Subject: Self-driving track inspection robot

Hello,

We maintain branch lines and sidings for small railway owners. Two people still walk the track with a gauge bar and a notebook. We want a light robot that drives itself along standard-gauge track and logs gauge, cant, distance and video. We would put about 20 a year into our depots. It should be a middle-priced professional tool.

The rail is 60 kg/m, with a head 73 mm wide when new and up to 10 mm narrower when worn. Gauge is taken 16 mm below the rail's top, and we need readings from 1,410 to 1,470 mm. Cant reaches 150 mm and grades reach 3%, often wet. It should run at 5 km/h for 3 hours on a charge, and we want to change the battery without tools. It must never connect the two rails electrically, because the signalling would see a train.

It works outdoors from -10 to +40 °C, in rain and brake dust, so IP54 please. It must look out for obstacles both ways. The operator needs a screen, a key switch and an emergency stop at standing height.

At the depot it stands on a hand trolley, which has to go through a 750 mm doorway. Ready for the track, the robot may be 1.9 m across the rails and, on its trolley, 1.5 m high. Robot and trolley together must stay under 60 kg, since two people lift the robot onto the line, and off again at points and paved crossings.

A small machine and sheet-metal shop will build it. There is no money for moulds or press dies, and their tumbler takes nothing longer than 300 mm.

Regards,
Track maintenance manager

---

**What the track asks**

The robot has to stand on two rails 1.5 m apart, touch one as a datum, measure to the other, and never join them electrically. I budget 45 kg with the trolley, about 8 kg of that being the trolley. On 150 mm of cant the robot pulls sideways with roughly 44.5 × 9.81 × 150/1,510 = 43 N, taking a pessimistic 44.5 kg. For rail joints I take shock loads of 450 N on a near roller and 130 N on a far one, two to three times the standing loads.

**One heavy side, one light side**

A wide frame with a wheel at each corner would carry the cabinet in the middle. It would also need a stiff frame 1.5 m wide, where two tubes will do. Instead I stand the cabinet just inside the near rail, on a short chassis, and let two long axles reach the far rail. The axles are 456 mm apart, which keeps the trolley's frame to 636 mm along the track, narrow enough for the doorway.

The chassis is 6061 bar: two beams 50 × 24, a spine 80 × 40 and two arms 50 × 40, pocketed and joined by M6 screws in lap joints. Sawn and milled bar needs no tooling, and shallow housings square the joints.

**The axles**

One-piece axles would leave two 1.5 m shafts on the robot in storage. I split each one just beyond the right beam. A slit sleeve with two M5 screws releases the outer half, which snaps into lined clips on the trolley.

The outer rods are 304 tube, 28 × 24. Solid bar would weigh 3.5 kg per rod against 0.9 kg. The worst bending is at the centre bearing: 130 N × 811 mm = 105 N m. The inner rod there is 25 outside and 20 inside, with a section modulus of 906 mm³, so it sees 116 MPa. 304 yields at about 205. That covers a single shock, but the rod turns under a third to a half of this bending all the time, and the bearing's press fit and 0.8 mm shoulder radius raise the stress. Its fatigue life isn't shown, and must be worked out before release. The centre bearing carries 130 × 1,409/598 = 306 N, little for a 2205. I choose self-aligning bearings because a shaft this long slopes in its seats. One block on each axle locates and the other floats 1 mm each way.

The rollers are 80 mm across with polyurethane tyres. The steel datum roller can put the frame at the near rail's potential, so the far tyres do the insulating. The far rollers turn freely on plastic bushes; if they were locked to the axle, curves and unequal tyres would skew the robot. They are 125 long, which keeps at least 66 mm of a new far head covered at both ends of the gauge range.

**Holding the near rail**

A flange needs clearance to the rail, so it would wander by just the amount I want to measure. I use plain rollers and grip the rail head from both sides. Inside, two fixed rollers with hardened steel crests touch 16 mm below the rail's top. Outside, two sprung carriers press polyurethane rollers against the head.

The gap closes to 60.5 mm, below the 63 of a worn head, and opens to 81.5 for lifting off. Each carrier has four springs of 1.3 mm wire at about 0.87 N/mm. Compressed from 63 to 36 mm they give 94 N with the gap closed. That covers the 43 N of side pull at either guide alone, before friction. The carriers slide on shoulder screws in acetal bushes, and a wing nut draws each one back.

**Reading the far rail**

A sprung probe would wear, and would be one more path between the rails. A laser distance sensor on a cantilevered bar does it without contact. Its face is 71.5 mm from the rail at a gauge of 1,410 and 131.5 at 1,470, inside its range of 65 to 135.

The frame leans on its long axles, and I estimate that the laser sinks nearly 5 mm on the track. I set it 5 high and give it slots of 2 mm each way. The aluminium between datum and laser is 1,338 mm long and grows 0.031 mm/K, which the inertial unit's temperature output corrects. The same unit reads cant.

**Drive and distance**

A 150 W servo at 3,000 rpm through an 8:1 planetary reducer turns the rear near roller, 80 mm across, at 375 rpm, which is 5.65 km/h. A 9:1 reducer would give 5.03 km/h on new tyres, and fall short once the driven tyre has worn by 0.5 mm in diameter. Rated torque is 0.48 × 8 × 0.9 = 3.46 N m, or 86 N at the tyre. I estimate the need on the worst grade at up to 50 N. Peak torque is 10.4 N m against the reducer's 12, and pulls 10.4/0.03183 = 327 N in the belt, hence a belt 25 mm wide. In line with the axle, the 203 mm of reducer and motor would stick out past the rail; behind the spine, with a 1:1 belt, they are out of the way.

Only the rear axle is driven. The encoder is belted to the front axle, where wheel slip doesn't spoil the distance.

**Cabinet and electronics**

The cabinet is 1.5 mm 5052 sheet, laser cut, bent and TIG-welded onto a 3 mm floor, then powder coated. Its long sheets won't go in the tumbler, nor will the beams, spine and gauge bar, so their edges are brushed by hand. The white outer shells are vacuum-formed ABS, which needs three formers. The console and rear hood are printed PA12. The shells push into rubber grommets that let them grow with heat.

The battery is 24 V, 30 Ah, behind a quarter-turn latch at the front. Its 42 cells of 5 Ah, 21 mm across and 70 long, stand seven by six on 154 × 132 mm, in a case of 240 × 160 × 80. They weigh 2.9 of the pack's 4 kg. Most of the electronics sit on one plate behind the rear door. Computer, router, servo drive, safety relay, contactors, screen, camera, lamp and radars are bought. The emergency stop acts through the safety relay: it drops both contactors, removes the drive's torque and applies the motor brake.

Cables to the chassis leave through two glands in the floor. The sensor trunk runs in clips along the spine to a sealed box, where trunk, laser and odometer have M8 sockets of different codings or pin counts, so none can be swapped.

**Trolley**

It is 40 × 40 slotted profile on four braked castors. A cone on each of four posts finds its hole in the beams from 5 mm aside, and M5 screws lock the robot down.

The outer axle halves are 865 mm long and would stick in the doorway if they lay crosswise, so the clips hold them lengthwise. On both side rails the clips would span 620 + 40 = 660 mm, and each rod is bare for only 619. Two clips therefore stand on the right side rail, and two on a rail inside the frame, 450 mm away. The rods lie in front of the gearmotor, not under it. A sleeve passes over the clips with its top at 148 + 40 = 188 mm, and the lowest part above it, the motor bracket's hook, is at 206.

**Assembly and service**

Axles, guides and cabinet are built on the bench. The bearing blocks screw up from below, so an axle can drop out with the cabinet on. Each belt comes on with its axle. The drive belt slips over the motor's pulley from the side, and the encoder's pulley is pushed into its belt afterwards. The cabinet is then set on the chassis, the robot goes onto its trolley, the electronics plate goes in, and the outer axle halves and battery come last.

**Check against the brief**

- Gauge 1,410 to 1,470 mm: met for range; accuracy to be tested.
- Worn heads: met, the guides close to 60.5 mm.
- Cant of 150 mm: to be tested. I estimate that a guide needs 60 N when a grade is added to the cant, and keeps 73 of its 94 N after friction in the bushes.
- 5 km/h: met, at 5.65 km/h on new tyres and 5.3 on a driven tyre worn down to its 75 mm core.
- 3% on wet rail: to be tested. The motor has force to spare, but I estimate that the single driven tyre grips with only 55 N against a need near 50.
- 3 hours: to be tested, above all in the cold. Steady climbing at 50 N and 1.4 m/s takes 70 W at the tyre, about 110 W from the battery, and the electronics take about 53 W with the converters' losses. Three hours of that take 163 × 3 = 489 Wh, and a pack of 20 Ah would fall short, at 480 Wh/163 W = 2.9 h. The 30 Ah pack holds 720 Wh, for 4.4 h. Aged to 80% it holds 576 Wh, of which the cold may then take 15%. Level track takes less.
- Battery change without tools: met, by a lever latch, a pull handle and a blind-mate socket.
- Rails insulated: the far tyres and the contactless laser leave no metal path; to be tested with wet, dirty tyres.
- IP54 and -10 to +40 °C: to be tested.
- Obstacles both ways: one radar faces each way; detection to be tested.
- Screen, key and stop: met, the buttons are at 946 mm on the trolley and 790 mm above the rails, within ISO 13850's 600 to 1,700 mm for a stop, and the screen's middle is 95 mm higher.
- Doorway: met at 636 of 750 mm, with the outer axle halves fitted, carried by hand or in the trolley's clips.
- Size: met, about 1,720 of 1,900 mm across with the guides drawn back, and 1,308 of 1,500 mm high to the antenna tips.
- Mass: 45 kg is the budget and the pieces may add up to 52.5; both are under 60, to be weighed.
- Lift by two people: missed, for want of safe handholds.
- Price: not costed; parts and shop hours for 20 a year must be added up before release.
- No moulds or press dies: missed, as the shells' formers are moulds. The buyer must be asked to pay for them, or the shells be bent from sheet.
- Driving itself and logging: sensors, camera and computer are in the model, but the software isn't shown, and must be written and tested.

Some weak spots stay open. Nothing senses the far rail's height directly, so cant relies on the frame's lean being zeroed at calibration, and a 10 m/s side wind may add about 0.35 mm of false cant; the buyer must say what error he allows. There are no lifting handles or quick latches: two people lift by the chassis after undoing eight screws. That lift I don't accept, as up to 44.5 kg could slip onto hands or feet: the beams need four handles, whose height and strength must be worked out and which must clear the doorway and stay out of the front radar's view. The trolley's post screws take only 1.5 N m, because their inserts stand over the profile's slot; whether that holds on rough ground must be worked out.

**Not yet fit to lift or release**

The model that follows doesn't have the four handles yet. They hold up its release, and so do the axles' fatigue life, the trolley's post screws, the formers, the price, the software and the tests named above.

design.py (build123d, millimetres) builds the pieces and their assembly, and ends with product, the parts list, where each made piece names the folder of its shop programs. Its other words: bodies: what moves as one, the first standing still; joins: how the copies of a body hold; joints: a tree, each at 0 in the pose drawn; stops: copies that meet at the end of a range; couples: gears, screws, belts and cables; followers: pushed along until they touch; rolls: how it runs on the floor; springs: their two ends; cables: drawn only; order: each copy with the way it comes from, and how far; show: about six seconds of the product at work; along: threaded on before the wire is fixed; yearly: how many are made in a year; spec: the ratings, loads, sizes and flows of such a product; drives: what moves each axis; tools: tool points with their payload; unit: two parts of one bought reducer or screw. Part 1 of 5:

FILE: design.py
"""Railway inspection robot on its castor dolly. x runs across the track, y along it (front at -y), z up."""

import functools
import math

from build123d import *


UP, DOWN, LEFT, RIGHT, FRONT, BACK = (0, 0, 1), (0, 0, -1), (-1, 0, 0), (1, 0, 0), (0, -1, 0), (0, 1, 0)
BOTH = (-1, 1)
ON = (Align.CENTER, Align.CENTER, Align.MIN)
UNDER = (Align.CENTER, Align.CENTER, Align.MAX)

# Metric threads: pitch, clearance hole, counterbore
PITCH = {3: 0.5, 4: 0.7, 5: 0.8, 6: 1, 8: 1.25, 10: 1.5}
CLEAR = {3: 3.4, 4: 4.5, 5: 5.5, 6: 6.6, 8: 9}
SINK = {4: 8, 5: 10, 6: 11}
HEAD_D = {3: 5.5, 4: 7, 5: 8.5, 6: 10, 8: 13}
KEY_AF = {3: 2.5, 4: 3, 5: 4, 6: 5, 8: 6}


def spots(out, points):
    """Places on a face whose outward normal is out: for its holes, and for the screws in them."""
    return [Plane(p, z_dir=out).location for p in points]


def within(frames, places):
    return [frame * place for frame in frames for place in places]


def grid(us, vs):
    return [(u, v) for u in us for v in vs]


def pair(half, about=0):
    return (about - half, about + half)


# Track: 60 kg/m rail at standard gauge
RAIL_X = 755  # middle of each rail head
RAIL_HEAD, GAUGE_DEPTH = 73, 16  # the gauge is read 16 below the rail's top

# Dolly
DOLLY_X = -355
DOLLY_HALF_X, DOLLY_HALF_Y = 310, 288  # middles of the side rails and the cross rails
SIDE_RAIL_L = 636
PROFILE, SLOT, LIP, SLOT_WIDE, SLOT_DEEP = 40, 8.2, 4.5, 20, 12.2  # 40 x 40 profile, slot 8
CORE_HOLE, CORNER_VOID = 6.8, (11.5, 18.5)
CROSS_RAIL_L = 2 * DOLLY_HALF_X - PROFILE
CASTOR_H, CASTOR_D, CASTOR_W, CASTOR_TRAIL, CASTOR_PLATE, CASTOR_T, CASTOR_HOLES = 70, 50, 20, 23, 60, 2, 24
DOLLY_Z = CASTOR_H + PROFILE / 2
DOLLY_TOP = CASTOR_H + PROFILE
ANGLE_LEG, ANGLE_T, ANGLE_W, ANGLE_HOLE = 40, 4, 30, 26
POST_W, POST_D, POST_R = 76, 50, 2
POST_BOLT_Y, POST_SINK, POST_WALL, POST_CAP, POST_BOSS_D = 17, 12.5, 3.5, 12, 15
CONE_D, CONE_TIP, CONE_H, CONE_HOLE = 14, 4, 10, 14.5  # the cones find the beams from 5 aside
CLIP_RAIL_X, CLIP_Y = -140, (-157, -65)  # from the dolly's middle: the outriggers lie lengthwise, in front of the gearmotor
CLIP_RAIL_L = 2 * DOLLY_HALF_Y - PROFILE
CLIP_L, CLIP_FOOT, CLIP_FOOT_T, CLIP_WALL, CLIP_SEAT_Z, CLIP_HOLE = 40, 90, 5, 3, 21, 34
LINER_T, CLIP_LEAN, CLIP_JAW, LIP_R, LIP_L = 3, 6, 9, 3, 2  # the jaws lean in, to a mouth 2 narrower than the rod

# Chassis
DECK = 268
BEAM_HALF_X, BEAM_L, BEAM_W, BEAM_H = 292, 620, 50, 24
BEAM_X = pair(BEAM_HALF_X, DOLLY_X)
POST_H = DECK - BEAM_H - DOLLY_TOP
HOUSING, HOUSING_PLAY = 2, 0.2  # shallow housings under the beams locate spine, arms and bearing blocks
BEAM_SINK, BEAM_POCKET_W, BEAM_POCKET_DEEP, POCKET_R = 6.5, 36, 17, 8.5
LEFT_POCKETS, RIGHT_POCKETS = (48, 110), (48, 150)
LOCK_X, LOCK_Y = 12, 304
SPINE_W, SPINE_H = 80, 40
SPINE_L = 2 * BEAM_HALF_X + BEAM_W
SPINE_POCKETS, SPINE_POCKET_W, SPINE_POCKET_DEEP = ((-214, -32), (-8, 148)), 68, 35
LAP_X, SPINE_LAP_Y, ARM_LAP_Y = 13, 26, 13
LAP_DEEP = BEAM_H - HOUSING
ARM_Y, ARM_W, ARM_H, ARM_END = 143, 50, 40, -858
ARM_L = BEAM_X[0] + BEAM_W / 2 - ARM_END
ARM_SLOT, ARM_SLOT_W, ARM_SLOT_Y = (15, 122), 15, 11

# Axles: stainless tube. On the track the frame rolls on them at 10 Hz, and they turn at 6.3 Hz at most.
AXLE_Y, AXLE_Z = 228, 196
ROD_D, INNER_BORE, OUTER_BORE = 28, 20, 24
INNER_TUBE_D, COLLAR_D, COLLAR_L, WAIST_TAPER = 32, 31, 8, 4  # the inner rod is turned all over; a 2205 bearing's shoulder is 30.6 at least
PULLEY_BORE, PULLEY_SEAT = 31, 30.97  # H7 on f6; the seat runs on to the centre bearing as its shoulder
# Stubs and sleeve slip into place with retaining compound, are turned by hand until the cross holes meet, and are pinned before it sets.
SPIGOT_L, SPIGOT_SKIM, BOND, PIN_D = 32, 0.5, 0.05, 5  # the tubes are trued by 0.5 for these joints
NEAR_STUB_HOLLOW, FAR_STUB_HOLLOW = (14, 48), (18, 28)
PRESS = 0.04  # of the plastic bushes
ROLLER_D, NEAR_ROLLER_L, FAR_ROLLER_L, ROLLER_RECESS_D = 80, 80, 125, 70
RAIL_TOP = AXLE_Z - ROLLER_D / 2
ROLLER_CORE_D, TYRE_BORE = 75, 75.1  # polyurethane tyres insulate rail from rail; the driven one grips a wet rail with 55 N
NEAR_HUB_L, FAR_HUB_L, SEAT_D, SEAT_BORE, SEAT_L = 30, 32, 19.96, 20, 29.5
KEY_W, KEY_SUNK, KEY_PROUD, ROLLER_KEY_L = 6, 3.5, 2.8, 20  # DIN 6885
# The far rollers turn freely on their stubs, so that curves and unequal tyres can't skew the robot.
ROLLER_BUSH_D, ROLLER_BUSH_L, ROLLER_BUSH_FLANGE, ROLLER_END_PLAY = 23, 16.5, (30, 1.5), 0.2
FAR_SEAT_HALF = FAR_HUB_L / 2 + ROLLER_BUSH_FLANGE[1] + ROLLER_END_PLAY
BEARING_D, BEARING_OD, BEARING_W, BEARING_RING, BEARING_CORNER = 25, 52, 18, 33, 1  # self-aligning 2205-2RS
BEARING_SEAT, SLEEVE_SEAT, NEAR_END_D, SHOULDER_R = 25.01, 24.98, 24.8, 0.8  # the near bearing passes freely over the pinned end
SHAFT_GROOVE, SHAFT_GROOVE_W, BORE_GROOVE, BORE_GROOVE_W = 23.9, 1.3, 55, 2.15  # DIN 471 and DIN 472
BLOCK_W, BLOCK_T, BLOCK_SHOULDER, BLOCK_THROAT = 64, 28, 4, 46
BLOCK_FOOT, BLOCK_FOOT_T, BLOCK_BOLT_Y = 16, 12, 22  # screwed from below, so that an axle drops with the cabinet on
BEARING_FLOAT = 1  # each way at the centre bearings: with heat the spine grows more than the axles
BLOCK_TOP, BLOCK_BOLT_Z = DECK - LAP_DEEP - AXLE_Z, -BLOCK_SHOULDER - BLOCK_FOOT / 2
BLOCK_MIDDLE = (BLOCK_T - BLOCK_FOOT) / 2 - BLOCK_SHOULDER
SHOULDER_X = pair(BEAM_HALF_X - BLOCK_MIDDLE, DOLLY_X)  # both shoulders lie between the bearings, which draw off over the ends
INNER_ROD_X, OUTER_ROD_X = (-715, 12), (22, 733)
SLEEVE_X, SLEEVE_D, SLEEVE_NOSE = (SHOULDER_X[1] + BEARING_W, 73), 40, (31, 8)
SLEEVE_SCREWS, SLEEVE_SCREW_Y, SLEEVE_SCREW_SEAT, SLEEVE_SINK = (-27, -3), 15.8, 7, 9
SLIT_W, SLIT_END, SLIT_SAW = 1.5, 5, 40
NEAR_PIN_X, SLEEVE_PIN_X, FAR_PIN_X = INNER_ROD_X[0] + SPIGOT_L / 2, OUTER_ROD_X[0] + SPIGOT_L / 2, OUTER_ROD_X[1] - SPIGOT_L / 2
NEAR_STUB_X, FAR_STUB_X = -RAIL_X + NEAR_HUB_L / 2 - SEAT_L, OUTER_ROD_X[1] - SPIGOT_L

# Toothed belts, HTD 5M. Only the axles' pulleys have two flanges, so each belt slips on from the side.
BELT_PITCH, ODOMETER_BELT_W, DRIVE_BELT_W, BELT_BACK, BELT_LAND, BELT_PLAY = 5, 9, 25, 1.2, 0.57, 1
BIG_TEETH, SMALL_TEETH, DRIVE_BELT_TEETH, ODOMETER_BELT_TEETH = 40, 20, 90, 60
PULLEY_X, PULLEY_FLANGE, AXLE_HUB, ENCODER_HUB = -145, 1.5, (46, 10), (18, 8)
DRIVE_X = PULLEY_X + (DRIVE_BELT_W - ODOMETER_BELT_W) / 2  # both hubs lie at the same flat
HUB_X = PULLEY_X - ODOMETER_BELT_W / 2 - BELT_PLAY - PULLEY_FLANGE - AXLE_HUB[1]
HUB_SCREW_X, FLAT_L, FLAT_DEEP = HUB_X + AXLE_HUB[1] / 2, 9, 0.6
WAIST_X = (SHOULDER_X[0] + COLLAR_L, HUB_X)
ENCODER_Y, ENCODER_Z, ENCODER_D, ENCODER_L, ENCODER_PILOT, ENCODER_PCD, ENCODER_X = -168, 238, 38, 33, 20, 28, -125
ENCODER_BRACKET_T, ENCODER_BRACKET_W, ENCODER_BRACKET_L, ENCODER_BRACKET_DROP = 3, 38, 79, 21
ODOMETER_SPAN = math.hypot(ENCODER_Y + AXLE_Y, ENCODER_Z - AXLE_Z)

# Drive
DRIVE_SPAN = (DRIVE_BELT_TEETH - BIG_TEETH) * BELT_PITCH / 2
DRIVE_RISE = 9  # one tooth: the belt rises to the gearmotor
REDUCER_X, MOTOR_Y, MOTOR_Z = -160, AXLE_Y - DRIVE_SPAN * math.cos(math.radians(DRIVE_RISE)), AXLE_Z + DRIVE_SPAN * math.sin(math.radians(DRIVE_RISE))
MOTOR_SQUARE, MOTOR_PILOT, MOTOR_PCD, MOTOR_SHAFT, MOTOR_SHAFT_L = 60, 50, 70, 14, 35  # 60 mm servo flange
REDUCER_L, MOTOR_L, MOTOR_FLANGE_T, REDUCER_RATIO = 78, 125, 8, 8
MOTOR_BOLTS = grid(*[pair(MOTOR_PCD / 2 * math.sqrt(0.5))] * 2)
MOTOR_BRACKET_T, MOTOR_BRACKET_HALF, MOTOR_BRACKET_TOP, MOTOR_NECK, MOTOR_POCKET = 8, 38, 58, 24, 64  # twice as thick outside the reducer's pocket
MOTOR_FOOT_BOLTS, MOTOR_FOOT_Z, TENSION = pair(26), DECK - SPINE_H + HOUSING, 4
JACK_Z, JACK_LUG = MOTOR_FOOT_Z + 10, 10
GUARD_R, GUARD_W, GUARD_BACK, GUARD_T, GUARD_LUG_T, GUARD_BOLTS, GUARD_BOLT_Z = 41, 35, 18, 2.5, 4, pair(18), 50

# Side guides: the rollers close to 60.5, for a head worn by 12, and open to 81.5
GUIDE_TRAVEL = 21
HANGER_T, HANGER_WIDE, HANGER_TOP, HANGER_BOTTOM, HANGER_SLOT_W = 8, 92, -62, -146, 9  # heights from the deck
HANGER_BOLTS = grid(pair(ARM_SLOT_Y), (-9, -31))
HANGER_SLOTS = ((-74, -42), (-138, -102))
GUIDE_PINS, PULL_ROD_Z, PULL_ROD_L = grid(pair(35), (-75, -134)), -88, 70
GUIDE_PIN_D, GUIDE_PIN_L, GUIDE_PIN_HEAD, GUIDE_PIN_THREAD, GUIDE_PIN_PILOT = 6, 55, (10, 4.5), 9.5, 2  # ISO 7379 shoulder screws, let into the carrier
BUSH_BORE, BUSH_OD, BUSH_NOSE_D, BUSH_COLLAR_D, BUSH_COLLAR_T, BUSH_SINK_D = 6.1, 12, 14.5, 18.5, 1.5, 19  # each spring holds its bush's collar down in the hanger
SPRING_D, SPRING_WIRE, SPRING_COILS, SPRING_FITTED, SPRING_FREE = 18, 1.3, 7, 36, 63  # four press with 95 N closed, and 140 N on a new rail
BUSH_ENDS = (SPRING_FITTED + GUIDE_PIN_PILOT - GUIDE_PIN_L, SPRING_FITTED - GUIDE_TRAVEL)  # from the spring's seat: they stop the pin's head and the carrier
CARRIER_T, CARRIER_LUG_L, CARRIER_LUG_W, CARRIER_LUG_H, CARRIER_NOTCH = 10, 40, 22, 16, 32
GUIDE_ROLLER_D, GUIDE_ROLLER_H, GUIDE_ROLLER_X, GUIDE_SEAT_Z, ROLLER_GAP = 26, 20, 30, -120, 2
DATUM_X = -RAIL_X + RAIL_HEAD / 2 + GUIDE_ROLLER_D / 2  # the datum roller's steel crest touches the gauge point
DATUM_ROLLER_H, DATUM_POST_D, DATUM_THREAD_L = 8, 22, 16
DATUM_SEAT_Z = RAIL_TOP - GAUGE_DEPTH + DATUM_ROLLER_H / 2 + ROLLER_GAP - DECK
DATUM_POST_L = -DATUM_SEAT_Z - ARM_H

# Gauge bar
BAR_X, BAR_W, BAR_T, BAR_END_T, BAR_TOP = (-125, 612), 25, 15, 10, 198
RISER_L, RISER_W, RISER_BOLTS = 60, 40, (-113, -77)
RISER_H = DECK - SPINE_H - BAR_TOP + HOUSING
FORK_X, FORK_TAIL_X, FORK_L, FORK_H, FORK_T, FORK_TAIL_H = 528, 427, 92, 55, 12, 7
FORK_WINDOW, FORK_WINDOW_R, FORK_BOLTS = (30, 64, -38, -7), 4.5, (445, 575)
LASER_X, LASER_SIZE, LASER_Z, LASER_SEAT = 595, (25, 20, 44), 135, 8  # let into the fork, flush with its end
LASER_SAG, LASER_ADJUST = 5, 2  # on the track the beam sinks 5; slots set it on the gauge point
LASER_BEAM = RAIL_TOP - GAUGE_DEPTH + LASER_SAG - LASER_Z
LASER_TOP = LASER_Z + LASER_SIZE[2] + LASER_ADJUST - BAR_TOP + BAR_END_T
LASER_BOLTS = ((LASER_X + 8, LASER_Z + 8), (LASER_X + 8, LASER_Z + 34))

# Sensor box, inertial unit and radars
BOX_Y, BOX_W, BOX_L, BOX_H, BOX_WALL, BOX_R, BOX_INNER_R = -239, 90, 102, 55, 3, 3, 8.5
BASE_H, BASE_PLAY, BASE_POCKET, BASE_FLOOR = 20, 0.3, (58, 74), 8
BASE_BOLTS, BASE_PADS, BASE_PAD_H = grid([0], pair(26)), (58, 70), 2.5  # the board stands on a pad at each corner
BOX_CORD, BOX_GROOVE_Z, BOX_GROOVE_W, BOX_GROOVE_DEEP, BOX_LEAD = 2, 4, 2.5, 1.45, 0.7  # the cover squeezes an O-ring by 20%, below its screws
SEALING_WASHER = (7, 4.5, 1)  # under every screw that enters the box or holds a radar
BOX_SCREWS_Y, BOX_SCREWS_Z = (-2, -25), 13
BOX_PORT_Z, BOX_PORT_D, BOX_PORT_SIDE_Y, BOX_PORT_BACK_X = 38, 10.2, 5, pair(12)
M8_FACE, M8_TAIL, M8_REACH, M8_PLUG_D, M8_PLUG_L, M8_ELBOW = 8, 10, 6.5, 9, 33, (20, 24)  # IEC 61076-2-104 sockets in the cover, and their moulded plugs
BOARD_T = 1.6
SENSOR_BOARD, SENSOR_BOARD_HOLES = (78, 90), grid(pair(34), pair(40))
IMU_X, IMU_SIZE, IMU_BOLTS = -178, (56, 50, 32), grid(pair(20), pair(31))
GLAND_L, SENSOR_CABLE, TIE_X = 8, 5, (40, 210, 380)
P_CLIP_D, P_CLIP_W, P_CLIP_T, P_CLIP_HOLE, P_CLIP_END, P_CLIP_GRIP = 10, 10, 1.2, 13, 18, 2.6  # each holds two cables side by side
SPINE_CLIP_X, SPINE_CLIP_DROP, BEAM_CLIP_Y = (-470, -350, -230), 12, -80
RADAR_SIZE, RADAR_FACE, RADAR_Z = (68, 42, 8), (46, 34), 31
RADAR_BOLTS, RADAR_SINK, RADAR_PORT, RADAR_PORT_D = grid(pair(28.5), [0]), 3.5, (0, 7), 15  # the lead's plug passes the port
REAR_RADAR_AT, RADAR_SPIGOT_L = (312, 150), 6  # on the back of the battery bay
SENSOR_PORTS = {"encoder": (-24, -8), "trunk": (-24, 27), "laser": (0, 27), "radar": (-18, -33)}

# Cabinet, from its left wall and the deck
CABINET_X, TOWER_W, BAY_W, SKIN, BEND_R = -683, 276, 351, 1.5, 3
BAY_FRONT, TOWER_FRONT, REAR, BAY_EDGE, BAY_CREASE, SHOULDER, BROW, ROOF = -253, -200, 175, 12, 156, 224, 704, 811
SLOPE, ROOF_REAR, REAR_TOP = 37, 112, 764
SLOPE_L = (ROOF - BROW) / math.sin(math.radians(SLOPE))
SIDE = [(BAY_FRONT + BAY_EDGE, 0), (BAY_FRONT, BAY_EDGE), (BAY_FRONT, BAY_CREASE), (TOWER_FRONT, SHOULDER), (TOWER_FRONT, BROW),
        (TOWER_FRONT + SLOPE_L * math.cos(math.radians(SLOPE)), ROOF), (ROOF_REAR, ROOF), (REAR, REAR_TOP), (REAR, 0)]
MIDDLE = TOWER_W / 2
COVER_T = 3
FLOOR_T = 3
LEDGE = SHOULDER - COVER_T
LUG_BOLTS, LUG_W, LUG_L, LUG_SPACER_H = grid([-20], pair(132)), 22, 31, 10  # the bolts' heads stand above the shell's foot
FLOOR_BOLTS, SILL_BOLTS = [(103, -26), (103, 26), (308, 32)], grid([BEAM_X[0] - CABINET_X], pair(ARM_Y))  # from below, through the spine and the left beam
TAB_L, TAB_PLAY, WALL_FEET, TRAY_FEET = 30, 0.2, (-190, 70), (-190, -30)  # tabs locate the sheets, and are welded flush
FRONT_TABS, REAR_TABS = [(BAY_FRONT, 85), (TOWER_FRONT, 300), (TOWER_FRONT, 600)], grid([REAR - SKIN], (120, 420, 700))
FLOOR_PORTS, FLOOR_PORT_D = [(245, MOTOR_Y), (135, -120)], 25.2  # M25 glands
GLAND_BORES = ({"motor": (4.5, 0, 7), "feedback": (-4, -3.5, 5), "brake": (-3, 5, 4)},  # place and size of each cable
               {"trunk": (4, 0, SENSOR_CABLE), "imu": (-4, 0, SENSOR_CABLE)})
FOAM_T, FOAM_SET, RUBBER_T, RUBBER_SET = 3, 2, 1.5, 1.2  # seals, free and squeezed: closed-cell EPDM by 33%, solid EPDM by 20%
SERVICE_OPENING, SERVICE_LAP, SPACER_D = (30, 246, 50, 734), 20, 8
SERVICE_SCREWS = grid(pair(118, MIDDLE), range(62, 723, 110)) + grid([MIDDLE], (40, 744))
HOOD_W, HOOD_H, HOOD_DEEP, HOOD_Z, HOOD_T, HOOD_TAPER = 200, 300, 28, 590, 2.5, 20
HOOD_BOLTS, VENTS, VENT_SLOT, FILTER = grid(pair(78), pair(115)), range(-45, 46, 15), (100, 6), (126, 122, 5)
HATCH, HATCH_GAP, HINGE_Z, HINGE_L, HINGE_LEAF, HINGE_T, KNUCKLE_D = (161, 337, 27.5, 138), 1, 31, 168, 12.5, 1, 6
HATCH_X = (HATCH[0] + HATCH[1]) / 2
DOOR_T, SEAL_W, FRAME_T, FRAME_LAND, FRAME_BOTTOM, FRAME_LEAD = 2, 5, 5, 6, 14.5, 1.5
LATCH_X, LATCH_Z, LATCH_HOLE = 233, 80, 16.2
BATTERY_SIZE, BATTERY_BACK, BATTERY_Z = (160, 240, 80), 18, 50
BATTERY_SIDE_PLAY, BATTERY_TOP_PLAY, TRAY_GAP = 1, 2.5, 6  # room for bends, welds and powder; the tray stands clear of the hoop
HANDLE_HALF, HANDLE_OUT, HANDLE_T, BUMPER_X, BUMPER = 58, 20, 7, 43, (20, 10)
TRAY_L, HOOP_L, STOP_W, STOP_H, SLIDE_STRIP, SLIDE_STRIP_X = 264, 236, 110, 72, (20, 225, 1), 60
TRAY_TOP = BATTERY_Z - SLIDE_STRIP[2]
SOCKET_Z, SOCKET_NOSE, SOCKET_NOSE_L, SOCKET_LEAD = 102, (35, 17), 14, 2  # 12 above the pack's middle: upside down it can't mate
SOCKET_BOLTS, SOCKET_FLOAT, SOCKET_BUSH_D, SOCKET_EAR_T, POLE_D, POLE_L, POLE_X = pair(28), 1.5, 12, 3, 5, 12, pair(8)  # the socket floats on rubber
GROMMET_LIP = 2
SOCKET_SPACER_D, SOCKET_SPACER_L, SOCKET_WASHER = 6, SOCKET_EAR_T + 2 * GROMMET_LIP, (16, 1.2)  # washers wider than the ears' holes, tight on spacers, take the plugging force
SHELL_T, SHELL_H, SHELL_GAP, SHELL_DRAFT, SHELL_CORNER, SHELL_EDGE = 3, 10, 0.4, 0.08, 12, 6
RIB_H, RIB_Y, RIB_TOP, RIB_DRAFT, RIB_CORNER, RIB_EDGE, RIB_ROOT = 70, (6, 80), 766, 4, 9, 5, 8
FOOT_Y, FOOT_NOSE, FOOT_TOP, APRON_Y, APRON_DROP, SHELL_LIFT, FORM_RUN = (-202, 153), 30, 8, 112, 43, 0.5, 110
PLINTH, PLINTH_Z = 8, (26, 46)  # the rib widens above the foot
BOLT_WELL_D, BOLT_NOTCH_Y, BOLT_NOTCH_Z, BOLT_NOTCH_DEEP = 16, (-142, -112), (-1, 31), 46
STRIP_T, STRIP_DEEP, STRIP_MARGIN, STRIP_BOTTOM, STRIP_FILM = 2, 13, 5, -34, 0.1  # a dark channel, let into the rib's crest on an adhesive film
STRIP_FLANGE, STRIP_FLANGE_T, STRIP_PLAY, STRIP_R = 3, 1.5, 0.5, 4.5
PAD_D, PAD_HOLE, PAD_PIN, PAD_BARB = 22, 10, 7, 8.4  # the shells push into grommets from outside, which let them grow with heat
LEFT_PADS, RIGHT_PADS = grid((-170, 140), (80, 400, 690)), grid((-170, 140), (300, 690))
BAY_PADS = [(-225, 70), (-170, 175), (140, 175), (140, 70)]
POD_T, POD_W, POD_RIM, BEZEL_T, BEZEL_W, BEZEL_R, CONSOLE_DROP, CONSOLE_RUN = 14, 248, 13, 8, 254, 8, 60, 179
GLASS, GLASS_T, SCREEN_S, PICTURE = (240, 164), 2, 85, (217, 136)
SCREEN_PANEL, SCREEN_BODY, TAPE_T = (229, 149, 5), (160, 100, 17), 1  # 10.1 inch, 16:10
POD_BOLTS, STRIP_BOLTS, POD_LIP = grid(pair(100), (25, 150)), grid(pair(60), [656]), 2  # in line with the service opening; the lip limits the gaskets' squeeze
SCREEN_WINDOW, SCREEN_RECESS, BUTTON_RECESS = (188, 146), (*pair(108), 3, 169), (*pair(POD_W / 2 - POD_LIP), 650, 701)
BUTTON_Z, BUTTON_X, BUTTON_HOLE, BUTTON_PANEL, BUTTON_WELL = 678, (-87, 43, 87), 22.3, 4, 34  # 22 mm panel controls
BUTTON_WINDOW = (POD_W - 2 * POD_RIM, 32)
LAMP_Z, LAMP_RING_D, LAMP_RING_T, LAMP_BOSS_D, LAMP_BOSS_H, LAMP_EYE, LAMP_NOSE, LAMP_PCD = 532, 85, 3, 66, 14, 39, 45, 56
CAMERA_Y, CAMERA_Z, CAMERA_R, CAMERA_BALL_R, CAMERA_BASE_D, CAMERA_BASE_H, CAMERA_PCD, CAMERA_PORT = 48, 68, 50, 46, 84, 14, 64, 16
CAMERA_TILT = 32
ANTENNA_X, ANTENNA_Y, ANTENNA_H, ANTENNA_HOLE = pair(110, MIDDLE), 90, 229, 6.5  # SMA bulkhead sockets

# Electronics plate, seen from the service door
RACK_Y, RACK_Z, RACK_SIZE, RACK_T, BUFFER_H, RACK_MOUNTS = -37, 490, (200, 480), 4, 15, grid(pair(85), pair(228))
RACK_RAIL, RACK_RAIL_BOLTS = (20, 12), pair(5)
COMPUTER_AT, COMPUTER_SIZE, COMPUTER_BOLTS = (0, 160), (150, 105, 45), grid(pair(81), pair(35))
ROUTER_AT, ROUTER_SIZE, ROUTER_BOLTS = (-42, 45), (96, 70, 30), grid([0], pair(41))
RELAY_AT, RELAY_SIZE, RELAY_BOLTS = (62, 45), (45, 80, 60), grid([0], pair(46))
FUSE_AT, FUSE_SIZE, FUSE_BOLTS = (78, -62), (24, 56, 24), grid([0], pair(34))
CONTACTOR_AT, CONTACTOR_SIZE, CONTACTOR_BOLTS = ((66, -130), (66, -190)), (36, 42, 40), grid(pair(24), [0])
RESISTOR_AT, RESISTOR_SIZE, RESISTOR_BOLTS = (45, -226), (28, 16, 14), grid(pair(20), [0])
SERVO_AT, SERVO_SIZE, SERVO_BOLTS = (-34, -172), (110, 72, 34), grid(pair(36), pair(42))
POWER_BOARD_AT, POWER_BOARD, POWER_BOARD_HOLES, STANDOFF_H = (-22, -65), (130, 90), grid(pair(60), pair(40)), 10
RACK_WINDOWS = ((COMPUTER_AT, (130, 70)), (POWER_BOARD_AT, (100, 66)))  # air reaches both from behind
EAR_T, PLUG = 2, (11, 9, 8)
PORTS = {  # the keyed sockets of each unit
    "computer": {"hdmi": (62, 38), "usb": (62, 10), "can": (62, -18), "router": (20, -38), "power": (-60, -38)},
    "router": {"camera": (-36, 24), "left antenna": (36, 24), "right antenna": (-18, 24), "computer": (14, 24), "power": (0, -24)},
    "relay": {"stop": (12, 30), "start": (-12, 30), "power": (-12, -30), "main coil": (12, -30), "main feedback": (12, -15), "drive coil": (12, 0), "drive feedback": (12, 15),
              "brake": (-12, -15), "torque off": (-12, 0)},
    "fuse": {"in": (0, 19), "out": (0, -19)},
    **dict.fromkeys(("main contactor", "drive contactor"), {"in": (8, 13), "out": (8, -13), "in tap": (-9, 13), "out tap": (-9, -13), "coil": (8, 0), "mirror": (-9, 0)}),
    "resistor": {"in": (-7, 0), "out": (7, 0)},
    "servo": {"plus": (42, 22), "minus": (42, -2), "motor": (-10, -24), "feedback": (-30, -24), "can": (-42, 22), "return": (16, 24), "brake supply": (-10, 24), "brake": (14, -24),
              "torque off": (3, 24)},
    "power board": {"plus": (56, -16), "minus": (56, -20), "key": (56, 6), "relay": (44, 37), "screen": (24, 37), "computer": (8, 37), "router": (-12, 37), "lamp": (-28, 37), "camera": (-42, 37),
                    "can": (-57, 18), "servo": (-57, -2), "trunk": (-40, -37), "imu": (-20, -37), "rear radar": (0, -37)},
}
MODULE_BOLTS = [(at[0] + u, at[1] + v) for at, bolts in ((COMPUTER_AT, COMPUTER_BOLTS), (ROUTER_AT, ROUTER_BOLTS), (RELAY_AT, RELAY_BOLTS), (FUSE_AT, FUSE_BOLTS),
                (CONTACTOR_AT[0], CONTACTOR_BOLTS), (CONTACTOR_AT[1], CONTACTOR_BOLTS), (RESISTOR_AT, RESISTOR_BOLTS), (SERVO_AT, SERVO_BOLTS)) for u, v in bolts]
STANDOFFS = [(POWER_BOARD_AT[0] + u, POWER_BOARD_AT[1] + v) for u, v in POWER_BOARD_HOLES]


# Features that many pieces share
def holes(places, d, depth):
    with Locations(*places):
        Cylinder(d / 2, depth, align=UNDER, mode=Mode.SUBTRACT)


def tapped(places, d, depth, blind=True):
    """A thread at its major diameter; a blind one has the core drilled three pitches deeper."""
    holes(places, d, depth)
    if blind:
        holes(places, round(d - PITCH[d], 1), depth + 3 * PITCH[d])


def counterbored(places, d, sink, depth):
    holes(places, CLEAR[d], depth)
    holes(places, SINK[d], sink)


def block(xs, ys, zs, mode=Mode.ADD):
    with Locations((sum(xs) / 2, sum(ys) / 2, sum(zs) / 2)):
        Box(abs(xs[1] - xs[0]), abs(ys[1] - ys[0]), abs(zs[1] - zs[0]), mode=mode)


def barrel(d, start, end, mode=Mode.ADD):
    with Locations((0, 0, (start + end) / 2)):
        Cylinder(d / 2, abs(end - start), mode=mode)


def flat(points, z=0):
    return spots(UP, [(x, y, z) for x, y in points])


def ring_of(d, count=3, start=90):
    return [(d / 2 * math.cos(math.radians(start + k * 360 / count)), d / 2 * math.sin(math.radians(start + k * 360 / count))) for k in range(count)]


def inset(points, by, closed=True):
    """The line that runs at a distance to the right of the points: inside a clockwise outline."""
    moved = []
    for k, here in enumerate(points):
        legs = [(points[k - 1], here)] * (closed or k > 0) + [(here, points[(k + 1) % len(points)])] * (closed or k < len(points) - 1)
        ways = [(Vector(b) - Vector(a)).normalized() for a, b in legs]
        first, last = (Vector(w.Y, -w.X) for w in (ways[0], ways[-1]))
        point = Vector(here) + (first + last) * (by / (1 + first.dot(last)))
        moved.append((point.X, point.Y))
    return moved


def outline(points, outer=0, inner=0, sharp=()):
    """A face from a clockwise outline, with one radius on its outer corners and one in its inner corners."""
    with BuildSketch() as face:
        Polygon(*points[::-1], align=None)
        for k, here in enumerate(points):
            turn = (Vector(here) - Vector(points[k - 1])).cross(Vector(points[(k + 1) % len(points)]) - Vector(here)).Z
            radius = outer if turn < 0 else inner
            if radius and k not in sharp:
                fillet(face.vertices().sort_by_distance(here)[0], radius)
    return face.sketch


def bent(points, t, r):
    """The section of a sheet that lies to the right of the points, bent with inside radius r."""
    count = len(points)
    return outline(points + inset(points, t, False)[::-1], r + t, r, sharp=(0, count - 1, count, 2 * count - 1))


def turned(points):
    """A half section, as (diameter, z), to revolve about z."""
    with BuildSketch(Plane.XZ) as section:
        with BuildLine():
            Polyline(*[(d / 2, z) for d, z in points], close=True)
        make_face()
    return section.sketch


def stepped(steps, lead=0.5):
    """A shaft's half section from (diameter, z of its end); every step up or down by more than three leads has a lead-in."""
    points, start = [(0, 0)], 0
    for k, (d, end) in enumerate(steps):
        before, after = (steps[j][0] if 0 <= j < len(steps) else 0 for j in (k - 1, k + 1))
        points += [(d - 2 * lead, start), (d, start + lead)] if d - before > 3 * lead else [(d, start)]
        points += [(d, end - lead), (d - 2 * lead, end)] if d - after > 3 * lead else [(d, end)]
        start = end
    return turned(points + [(0, start)])


def along(a, b, distance):
    point = Vector(a) + (Vector(b) - Vector(a)).normalized() * distance
    return (point.X, point.Y)


# Dolly
def profile_outline():
    half, floor = PROFILE / 2, PROFILE / 2 - SLOT_DEEP
    flank = [(SLOT / 2, half), (SLOT / 2, half - LIP), (SLOT_WIDE / 2, half - LIP), (SLOT_WIDE / 2, SLOT_WIDE / 2 + 1.5), (floor - 1.5, floor)]
    side = [(1 - half, half)] + [(-u, v) for u, v in flank] + flank[::-1] + [(half - 1, half)]
    return side + [(v, -u) for u, v in side] + [(-u, -v) for u, v in side] + [(-v, u) for u, v in side]


def dolly_rail(length):
    with BuildPart() as rail:
        with BuildSketch(Plane.YZ):
            add(outline(profile_outline()))
            Circle(CORE_HOLE / 2, mode=Mode.SUBTRACT)
            with GridLocations(sum(CORNER_VOID), sum(CORNER_VOID), 2, 2):
                Rectangle(CORNER_VOID[1] - CORNER_VOID[0], CORNER_VOID[1] - CORNER_VOID[0], mode=Mode.SUBTRACT)
        extrude(amount=length / 2, both=True)
    return rail.part


def make_side_rail():
    with BuildPart() as rail:
        add(dolly_rail(SIDE_RAIL_L))
        counterbored(spots(DOWN, [(y, 0, -PROFILE / 2) for s in BOTH for y in pair(POST_BOLT_Y, s * DOLLY_HALF_Y)]), 6, POST_SINK, PROFILE)
    return rail.part


def make_cross_rail():
    return dolly_rail(CROSS_RAIL_L)


def make_clip_rail():
    return dolly_rail(CLIP_RAIL_L)


ANGLE_SPOTS = spots(BACK, [(ANGLE_HOLE, ANGLE_T, 0)]) + spots(RIGHT, [(ANGLE_T, ANGLE_HOLE, 0)])


def make_corner_angle():
    with BuildPart() as angle:
        with BuildSketch():
            add(outline([(0, 0), (0, ANGLE_LEG), (ANGLE_T, ANGLE_LEG), (ANGLE_T, ANGLE_T), (ANGLE_LEG, ANGLE_T), (ANGLE_LEG, 0)]))
        extrude(amount=ANGLE_W / 2, both=True)
        holes(ANGLE_SPOTS, CLEAR[6], ANGLE_T)
    return angle.part


POST_BOLTS = grid([BEAM_HALF_X - DOLLY_HALF_X], pair(POST_BOLT_Y))


def make_post():
    with BuildPart() as post:
        with BuildSketch():
            RectangleRounded(POST_W, POST_D, POST_R)
        extrude(amount=POST_H)
        with BuildSketch():  # hollow, with a boss for each screw
            RectangleRounded(POST_W - 2 * POST_WALL, POST_D - 2 * POST_WALL, POST_R)
            with Locations(*POST_BOLTS):
                Circle(POST_BOSS_D / 2, mode=Mode.SUBTRACT)
        extrude(amount=POST_H - POST_CAP, mode=Mode.SUBTRACT)
        revolve(turned([(0, POST_H), (CONE_D, POST_H), (CONE_D, POST_H + 2), (CONE_TIP, POST_H + CONE_H), (0, POST_H + CONE_H)]), Axis.Z)
        holes(spots(DOWN, [(x, y, 0) for x, y in POST_BOLTS]), 7, 20)
        holes(flat(grid(pair(LOCK_X), pair(LOCK_Y - DOLLY_HALF_Y)), POST_H), 6, POST_CAP)  # four, so that one post fits every corner
    return post.part


def clip_mouth(depth):
    """The room above a line that follows the liner's face at a depth: round the rod, up the jaws and out over the lips."""
    with BuildSketch() as mouth:
        with BuildLine():
            seat = CenterArc((0, CLIP_SEAT_Z), ROD_D / 2 + depth, -90, 90 + CLIP_LEAN)
            jaw = PolarLine(seat @ 1, CLIP_JAW, 90 + CLIP_LEAN)
            curl = JernArc(jaw @ 1, jaw % 1, LIP_R + LINER_T - depth, -90 - CLIP_LEAN)
            end = curl @ 1 + (LIP_L, 0)
            Polyline(curl @ 1, end, (end.X, CLIP_SEAT_Z + ROD_D), (0, CLIP_SEAT_Z + ROD_D), seat @ 0)
        make_face()
        mirror(about=Plane.YZ)
    return mouth.sketch


def make_rod_clip():
    half, mouth = ROD_D / 2 + LINER_T + CLIP_WALL, clip_mouth(LINER_T)
    with BuildPart() as clip:
        with BuildSketch(Plane.XZ):
            top = CLIP_SEAT_Z + ROD_D - 1
            add(outline([(-CLIP_FOOT / 2, 0), (-CLIP_FOOT / 2, CLIP_FOOT_T), (-half, CLIP_FOOT_T), (-half, top), (half, top), (half, CLIP_FOOT_T),
                         (CLIP_FOOT / 2, CLIP_FOOT_T), (CLIP_FOOT / 2, 0)], 1, 3))
            add(mouth, mode=Mode.SUBTRACT)
        extrude(amount=CLIP_L / 2, both=True)
        holes(flat(grid(pair(CLIP_HOLE), [0]), CLIP_FOOT_T), CLEAR[6], CLIP_FOOT_T)
    return clip.part


def make_clip_liner():
    back, face = clip_mouth(LINER_T), clip_mouth(0)
    with BuildPart() as liner:
        with BuildSketch(Plane.XZ):
            add(back)
            add(face, mode=Mode.SUBTRACT)
        extrude(amount=CLIP_L / 2, both=True)
    return liner.part


# Chassis: the beams, the spine and the arms have their top faces at z = 0
SPINE_LAP = grid(pair(LAP_X), pair(SPINE_LAP_Y))
ARM_LAP = grid(pair(LAP_X), pair(ARM_LAP_Y))
BLOCK_BOLTS_Y = [y for axle in pair(AXLE_Y) for y in pair(BLOCK_BOLT_Y, axle)]
LOCK_BOLTS = grid(pair(LOCK_X), pair(LOCK_Y))
ENCODER_BOLTS = grid(pair(9, -3), [ENCODER_Y])


def beam(pockets, side):
    with BuildPart() as bar:
        Box(BEAM_W, BEAM_L, BEAM_H, align=UNDER)
        for y, width in ((0, SPINE_W), (-AXLE_Y, BLOCK_W), (AXLE_Y, BLOCK_W)):
            block(pair(BEAM_W), pair((width + HOUSING_PLAY) / 2, y), (-BEAM_H, -LAP_DEEP), Mode.SUBTRACT)
        with BuildSketch(Plane.XY.offset(-BEAM_H)):
            with GridLocations(0, sum(pockets), 1, 2):
                RectangleRounded(BEAM_POCKET_W, pockets[1] - pockets[0], POCKET_R)
        extrude(amount=BEAM_POCKET_DEEP, mode=Mode.SUBTRACT)
        counterbored(flat(SPINE_LAP), 6, BEAM_SINK, BEAM_H)
        tapped(spots(DOWN, [(side * (BLOCK_BOLT_Z - BLOCK_MIDDLE), y, -LAP_DEEP) for y in BLOCK_BOLTS_Y]), 6, 15)
        holes(spots(DOWN, [(0, y, -BEAM_H) for y in pair(DOLLY_HALF_Y)]), CONE_HOLE, CONE_H + 1)
        holes(flat(LOCK_BOLTS), CLEAR[5], BEAM_H)
    return bar.part


def make_left_beam():
    with BuildPart() as bar:
        add(beam(LEFT_POCKETS, -1))
        for y in pair(ARM_Y):
            block(pair(BEAM_W), pair((ARM_W + HOUSING_PLAY) / 2, y), (-BEAM_H, -LAP_DEEP), Mode.SUBTRACT)
            counterbored(flat([(u, y + v) for u, v in ARM_LAP]), 6, BEAM_SINK, BEAM_H)
        holes(flat([(0, y) for _, y in SILL_BOLTS]), CLEAR[6], BEAM_H)
    return bar.part


def make_right_beam():
    with BuildPart() as bar:
        add(beam(RIGHT_POCKETS, 1))
        tapped(flat(ENCODER_BOLTS), 5, 12)
        tapped(flat([(u, BOX_Y + v) for u, v in BASE_BOLTS]), 4, 10)
        tapped(flat([(P_CLIP_HOLE, BEAM_CLIP_Y)]), 4, BEAM_H - BEAM_POCKET_DEEP, blind=False)
    return bar.part


def make_spine():
    with BuildPart() as spine:
        Box(SPINE_L, SPINE_W, SPINE_H, align=UNDER)
        for x in pair(BEAM_HALF_X):
            block(pair(BEAM_W / 2, x), pair(SPINE_W), (-LAP_DEEP, 0), Mode.SUBTRACT)
            tapped(flat([(x + u, v) for u, v in SPINE_LAP], -LAP_DEEP), 6, SPINE_H - LAP_DEEP, blind=False)
        with BuildSketch(Plane.XY.offset(-SPINE_H)):
            for start, end in SPINE_POCKETS:
                with Locations(((start + end) / 2, 0)):
                    RectangleRounded(end - start, SPINE_POCKET_W, POCKET_R)
        extrude(amount=SPINE_POCKET_DEEP, mode=Mode.SUBTRACT)
        holes(flat([(CABINET_X - DOLLY_X + x, y) for x, y in FLOOR_BOLTS]), CLEAR[6], SPINE_H)
        tapped(flat([(IMU_X - DOLLY_X + u, v) for u, v in IMU_BOLTS]), 4, 9)
        tapped(spots(DOWN, [(x - DOLLY_X, 0, -SPINE_H) for x in RISER_BOLTS]), 6, 12.5)
        tapped(spots(FRONT, [(x - DOLLY_X, -SPINE_W / 2, -SPINE_CLIP_DROP - P_CLIP_HOLE) for x in SPINE_CLIP_X]), 4, (SPINE_W - SPINE_POCKET_W) / 2, blind=False)
        block(pair(MOTOR_BRACKET_T + HOUSING_PLAY / 2, REDUCER_X - DOLLY_X), pair(SPINE_W), (-SPINE_H, HOUSING - SPINE_H), Mode.SUBTRACT)  # the motor bracket slides in it
        tapped(spots(DOWN, [(REDUCER_X - DOLLY_X, y, HOUSING - SPINE_H) for y in MOTOR_FOOT_BOLTS]), 6, 16.5)
    return spine.part


def make_guide_arm():
    with BuildPart() as arm:
        block((0, ARM_L), pair(ARM_W / 2), (-ARM_H, 0))
        block((ARM_L - BEAM_W, ARM_L), pair(ARM_W), (-LAP_DEEP, 0), Mode.SUBTRACT)
        with BuildSketch():
            with Locations(*grid([sum(ARM_SLOT) / 2], pair(ARM_SLOT_Y))):
                RectangleRounded(ARM_SLOT[1] - ARM_SLOT[0], ARM_SLOT_W, 7)
        extrude(amount=-ARM_H, mode=Mode.SUBTRACT)
        tapped(flat([(ARM_L - BEAM_W / 2 + u, v) for u, v in ARM_LAP], -LAP_DEEP), 6, ARM_H - LAP_DEEP, blind=False)
        tapped(flat(grid([CABINET_X + LUG_BOLTS[0][0] - ARM_END], pair(ARM_Y - LUG_BOLTS[1][1]))), 6, 14)  # two, so that one arm fits front and rear
        holes(flat([(ARM_L - BEAM_W / 2, 0)]), CLEAR[6], ARM_H)
        tapped(spots(DOWN, [(DATUM_X - ARM_END, 0, -ARM_H)]), 10, DATUM_THREAD_L + 3)
        tapped(spots(LEFT, [(0, y, z) for y, z in HANGER_BOLTS]), 5, ARM_SLOT[0] + 1, blind=False)
    return arm.part


BLOCK_SPOTS = spots(LEFT, [(BLOCK_TOP - BLOCK_FOOT_T, y, BLOCK_BOLT_Z) for y in pair(BLOCK_BOLT_Y)])


def bearing_housing(play):
    """z runs outward along the axle from the bearing's inner face, and x points up, as in all the axle's pieces."""
    back, front, groove = -BLOCK_SHOULDER, BLOCK_T - BLOCK_SHOULDER, BEARING_W + play
    with BuildPart() as housing:
        with BuildSketch(Plane.XY.offset(back)):
            Circle(BLOCK_W / 2)
            Rectangle(BLOCK_TOP, BLOCK_W, align=(Align.MIN, Align.CENTER))
        extrude(amount=BLOCK_T)
        block((BLOCK_TOP - BLOCK_FOOT_T, BLOCK_TOP), pair(BLOCK_W / 2), (back - BLOCK_FOOT, back))
        revolve(turned([(0, back), (BLOCK_THROAT, back), (BLOCK_THROAT, -play), (BEARING_OD, -play), (BEARING_OD, groove), (BORE_GROOVE, groove),
                        (BORE_GROOVE, groove + BORE_GROOVE_W), (BEARING_OD, groove + BORE_GROOVE_W), (BEARING_OD, front - 0.5), (BEARING_OD + 1, front), (0, front)]),
                Axis.Z, mode=Mode.SUBTRACT)
        holes(BLOCK_SPOTS, CLEAR[6], BLOCK_FOOT_T)
    return housing.part


def make_bearing_block():
    return bearing_housing(0)


def make_floating_block():
    return bearing_housing(BEARING_FLOAT)


# Axles: in the rods and the sleeve, z is taken from the middle of the track
def keyway(z, length):
    with BuildSketch(Plane((SEAT_BORE / 2 - KEY_SUNK, 0, z), x_dir=UP, z_dir=RIGHT)) as way:
        SlotOverall(length, KEY_W)
    return way.sketch


def pin_hole(z):
    holes(spots(RIGHT, [(SLEEVE_D / 2, 0, z)]), PIN_D, SLEEVE_D)


def spigot_seat(bore, end, inward):
    """The bored end of a tube, as points of its half section from the inside out."""
    seat, floor = bore + SPIGOT_SKIM, end + inward * (SPIGOT_L + 2)
    return [(bore, floor + inward), (seat, floor), (seat, end + inward * 0.5), (seat + 1, end)]


def make_inner_rod():
    (start, end), (near, centre), (collar, hub) = INNER_ROD_X, SHOULDER_X, WAIST_X
    groove, lead = near - BEARING_W, near - BEARING_W - 4
    with BuildPart() as rod:
        revolve(turned([*spigot_seat(INNER_BORE, start, 1), (NEAR_END_D - 1, start), (NEAR_END_D, start + 0.5), (NEAR_END_D, lead - 1), (BEARING_SEAT, lead), (BEARING_SEAT, near),
                        (COLLAR_D, near), (COLLAR_D, collar), (ROD_D, collar + WAIST_TAPER), (ROD_D, hub - WAIST_TAPER), (PULLEY_SEAT, hub), (PULLEY_SEAT, centre),
                        (BEARING_SEAT, centre), (BEARING_SEAT, SLEEVE_X[0]), (SLEEVE_SEAT, SLEEVE_X[0]), (SLEEVE_SEAT, end - 1), (SLEEVE_SEAT - 2, end),
                        (INNER_BORE + 1, end), (INNER_BORE, end - 0.5)]), Axis.Z)
        fillet([e for e in rod.edges().filter_by(GeomType.CIRCLE) if e.radius < ROD_D / 2 - 1 and round(e.arc_center.Z) in SHOULDER_X], SHOULDER_R)
        revolve(turned([(SHAFT_GROOVE, groove), (ROD_D, groove), (ROD_D, groove - SHAFT_GROOVE_W), (SHAFT_GROOVE, groove - SHAFT_GROOVE_W)]), Axis.Z, mode=Mode.SUBTRACT)
        block((PULLEY_SEAT / 2 - FLAT_DEEP, ROD_D), pair(ROD_D), pair(FLAT_L / 2, HUB_SCREW_X), Mode.SUBTRACT)
        pin_hole(NEAR_PIN_X)
    return rod.part

def make_outer_rod():
    (start, end), seat = OUTER_ROD_X, ROD_D - SPIGOT_SKIM - BOND
    with BuildPart() as rod:
        revolve(turned([(OUTER_BORE, start), (seat - 1, start), (seat, start + 1), (seat, SLEEVE_X[1] + 1), (ROD_D, SLEEVE_X[1] + 4), (ROD_D, end),
                        *spigot_seat(OUTER_BORE, end, -1)[::-1]]), Axis.Z)
        pin_hole(SLEEVE_PIN_X)
        pin_hole(FAR_PIN_X)
    return rod.part


def make_near_stub():
    collar = INNER_ROD_X[0] - NEAR_STUB_X
    with BuildPart() as stub:
        revolve(stepped([(SEAT_D, SEAT_L), (NEAR_END_D, collar), (INNER_BORE + SPIGOT_SKIM - BOND, collar + SPIGOT_L)]), Axis.Z)
        holes(flat([(0, 0)], collar + SPIGOT_L), *NEAR_STUB_HOLLOW)
        extrude(keyway(-RAIL_X - NEAR_STUB_X, ROLLER_KEY_L), amount=KEY_W, mode=Mode.SUBTRACT)
        tapped(spots(DOWN, [(0, 0, 0)]), 8, 20)
        pin_hole(NEAR_PIN_X - NEAR_STUB_X)
    return stub.part


def make_far_stub():
    seat = pair(FAR_SEAT_HALF, RAIL_X - FAR_STUB_X)
    with BuildPart() as stub:
        revolve(stepped([(OUTER_BORE + SPIGOT_SKIM - BOND, SPIGOT_L), (ROD_D, seat[0]), (SEAT_D, seat[1])]), Axis.Z)
        holes(spots(DOWN, [(0, 0, 0)]), *FAR_STUB_HOLLOW)
        tapped(flat([(0, 0)], seat[1]), 8, 20)
        pin_hole(FAR_PIN_X - FAR_STUB_X)
    return stub.part


SLEEVE_SPOTS = spots(RIGHT, [(SLEEVE_SCREW_SEAT, SLEEVE_SCREW_Y, z) for z in SLEEVE_SCREWS])
SLIT_Y = BEARING_D / 2 - 1 + SLIT_SAW / 2


def make_coupling_sleeve():  # bonded and pinned on the outer rod; its slit end is clamped on the inner rod, against the bearing
    (start, end), (nose, nose_l), seat = SLEEVE_X, SLEEVE_NOSE, ROD_D - SPIGOT_SKIM
    with BuildPart() as sleeve:
        revolve(turned([(BEARING_D + 1, start), (nose, start), (nose, start + nose_l), (SLEEVE_D - 2, start + nose_l), (SLEEVE_D, start + nose_l + 1), (SLEEVE_D, end - 4), (SLEEVE_D - 6, end),
                        (seat + 1, end), (seat, end - 0.5), (seat, OUTER_ROD_X[0]), (BEARING_D, OUTER_ROD_X[0]), (BEARING_D, start + 0.5)]), Axis.Z)
        with BuildSketch(Plane.YZ):
            SlotCenterPoint((SLIT_Y, start), (SLIT_Y, SLIT_END), SLIT_SAW)
        extrude(amount=SLIT_W / 2, both=True, mode=Mode.SUBTRACT)
        for s in BOTH:
            holes(spots((s, 0, 0), [(s * SLEEVE_D / 2, SLEEVE_SCREW_Y, z) for z in SLEEVE_SCREWS]), SLEEVE_SINK, SLEEVE_D / 2 - SLEEVE_SCREW_SEAT)
        holes(SLEEVE_SPOTS, CLEAR[5], SLEEVE_SCREW_SEAT)
        tapped(SLEEVE_SPOTS, 5, SLEEVE_D, blind=False)
        pin_hole(SLEEVE_PIN_X)
    return sleeve.part


def roller(length, hub, bore):
    half = [(bore, hub / 2 - 0.5), (bore + 1, hub / 2), (ROLLER_RECESS_D, hub / 2), (ROLLER_RECESS_D, length / 2 - 0.5),
            (ROLLER_RECESS_D + 1, length / 2), (ROLLER_CORE_D - 1, length / 2), (ROLLER_CORE_D, length / 2 - 0.5)]
    with BuildPart() as wheel:
        revolve(turned(half + [(d, -z) for d, z in half[::-1]]), Axis.Z)
    return wheel.part


def make_near_roller():
    with BuildPart() as wheel:
        add(roller(NEAR_ROLLER_L, NEAR_HUB_L, SEAT_BORE))
        block((0, SEAT_BORE / 2 + KEY_PROUD), pair(KEY_W / 2), pair(NEAR_HUB_L / 2), Mode.SUBTRACT)
    return wheel.part


def make_far_roller():
    return roller(FAR_ROLLER_L, FAR_HUB_L, ROLLER_BUSH_D)


# Drive and odometer: the brackets have their origins on the shaft, in the face that the unit sits on
REDUCER_SPOTS = spots(RIGHT, [(MOTOR_BRACKET_T, y, z) for y, z in MOTOR_BOLTS])
FOOT_SPOTS = spots(DOWN, [(0, y - MOTOR_Y, MOTOR_FOOT_Z - MOTOR_NECK - MOTOR_Z) for y in MOTOR_FOOT_BOLTS])
JACK_TIP = spots(FRONT, [(0, -SPINE_W / 2 - MOTOR_Y, JACK_Z - MOTOR_Z)])[0]


def make_motor_bracket():  # it slides under the spine, and a jack screw in its hook tensions the belt
    t, half, top, hook = MOTOR_BRACKET_T, MOTOR_BRACKET_HALF, MOTOR_FOOT_Z - MOTOR_Z, JACK_TIP.position.Y - 2 * TENSION
    with BuildPart() as bracket:
        with BuildSketch(Plane.YZ):
            add(outline([(hook - JACK_LUG, top - MOTOR_NECK), (hook - JACK_LUG, top + 18), (hook, top + 18), (hook, top), (-half, top), (-half, MOTOR_BRACKET_TOP), (half, MOTOR_BRACKET_TOP),
                         (half, -half), (-half, -half), (SPINE_W / 2 - MOTOR_Y, top - MOTOR_NECK)], 3, 5.5))
        extrude(amount=t, both=True)
        with BuildSketch(Plane.YZ):
            RectangleRounded(MOTOR_POCKET, MOTOR_POCKET, 6.5)
        extrude(amount=-t, mode=Mode.SUBTRACT)
        holes(spots(RIGHT, [(t, 0, 0)]), MOTOR_PILOT, t)
        with Locations(*REDUCER_SPOTS):
            CounterSinkHole(CLEAR[5] / 2, 2.24 * 5 / 2, t, 90)
        with BuildSketch(*FOOT_SPOTS):
            SlotCenterToCenter(TENSION, CLEAR[6], rotation=90)
        extrude(amount=-MOTOR_NECK, mode=Mode.SUBTRACT)
        tapped([JACK_TIP * Pos(0, 0, 2 * TENSION + JACK_LUG)], 5, JACK_LUG, blind=False)
        tapped(spots(RIGHT, [(t, y, GUARD_BOLT_Z) for y in GUARD_BOLTS]), 4, 9)
    return bracket.part


GUARD_LUGS = grid([GUARD_W / 2], pair(DRIVE_SPAN / 2 + GUARD_R + 4, DRIVE_SPAN / 2))
PLUMB = Rot(DRIVE_RISE, 0, 0)  # the bracket, seen from the guard, which lies along the belt


def guard_half(way, lug):
    with BuildPart() as half:
        for wall, mode in ((0, Mode.ADD), (GUARD_T, Mode.SUBTRACT)):
            with BuildSketch(Plane.YZ.offset(wall - GUARD_BACK)):
                with Locations((DRIVE_SPAN / 2, 0)):
                    RectangleRounded(DRIVE_SPAN + 2 * (GUARD_R - wall), 2 * (GUARD_R - wall), 22 - wall)
            extrude(amount=GUARD_W + GUARD_BACK - 2 * wall, mode=mode)
        with Locations(PLUMB):  # the bracket closes this end
            block((-GUARD_BACK, 0), (-2 * GUARD_R, MOTOR_BRACKET_HALF + 0.5), pair(2 * GUARD_R), Mode.SUBTRACT)
        holes(spots(RIGHT, [(GUARD_W, DRIVE_SPAN, 0)]), PULLEY_BORE + TENSION + 2, GUARD_W + GUARD_BACK)
        block(pair(GUARD_W), pair(2 * DRIVE_SPAN), (0, -way * GUARD_R), Mode.SUBTRACT)
        with BuildSketch():
            with Locations(*GUARD_LUGS):
                RectangleRounded(12, 11, 2)
        extrude(amount=way * lug)
    return half.part
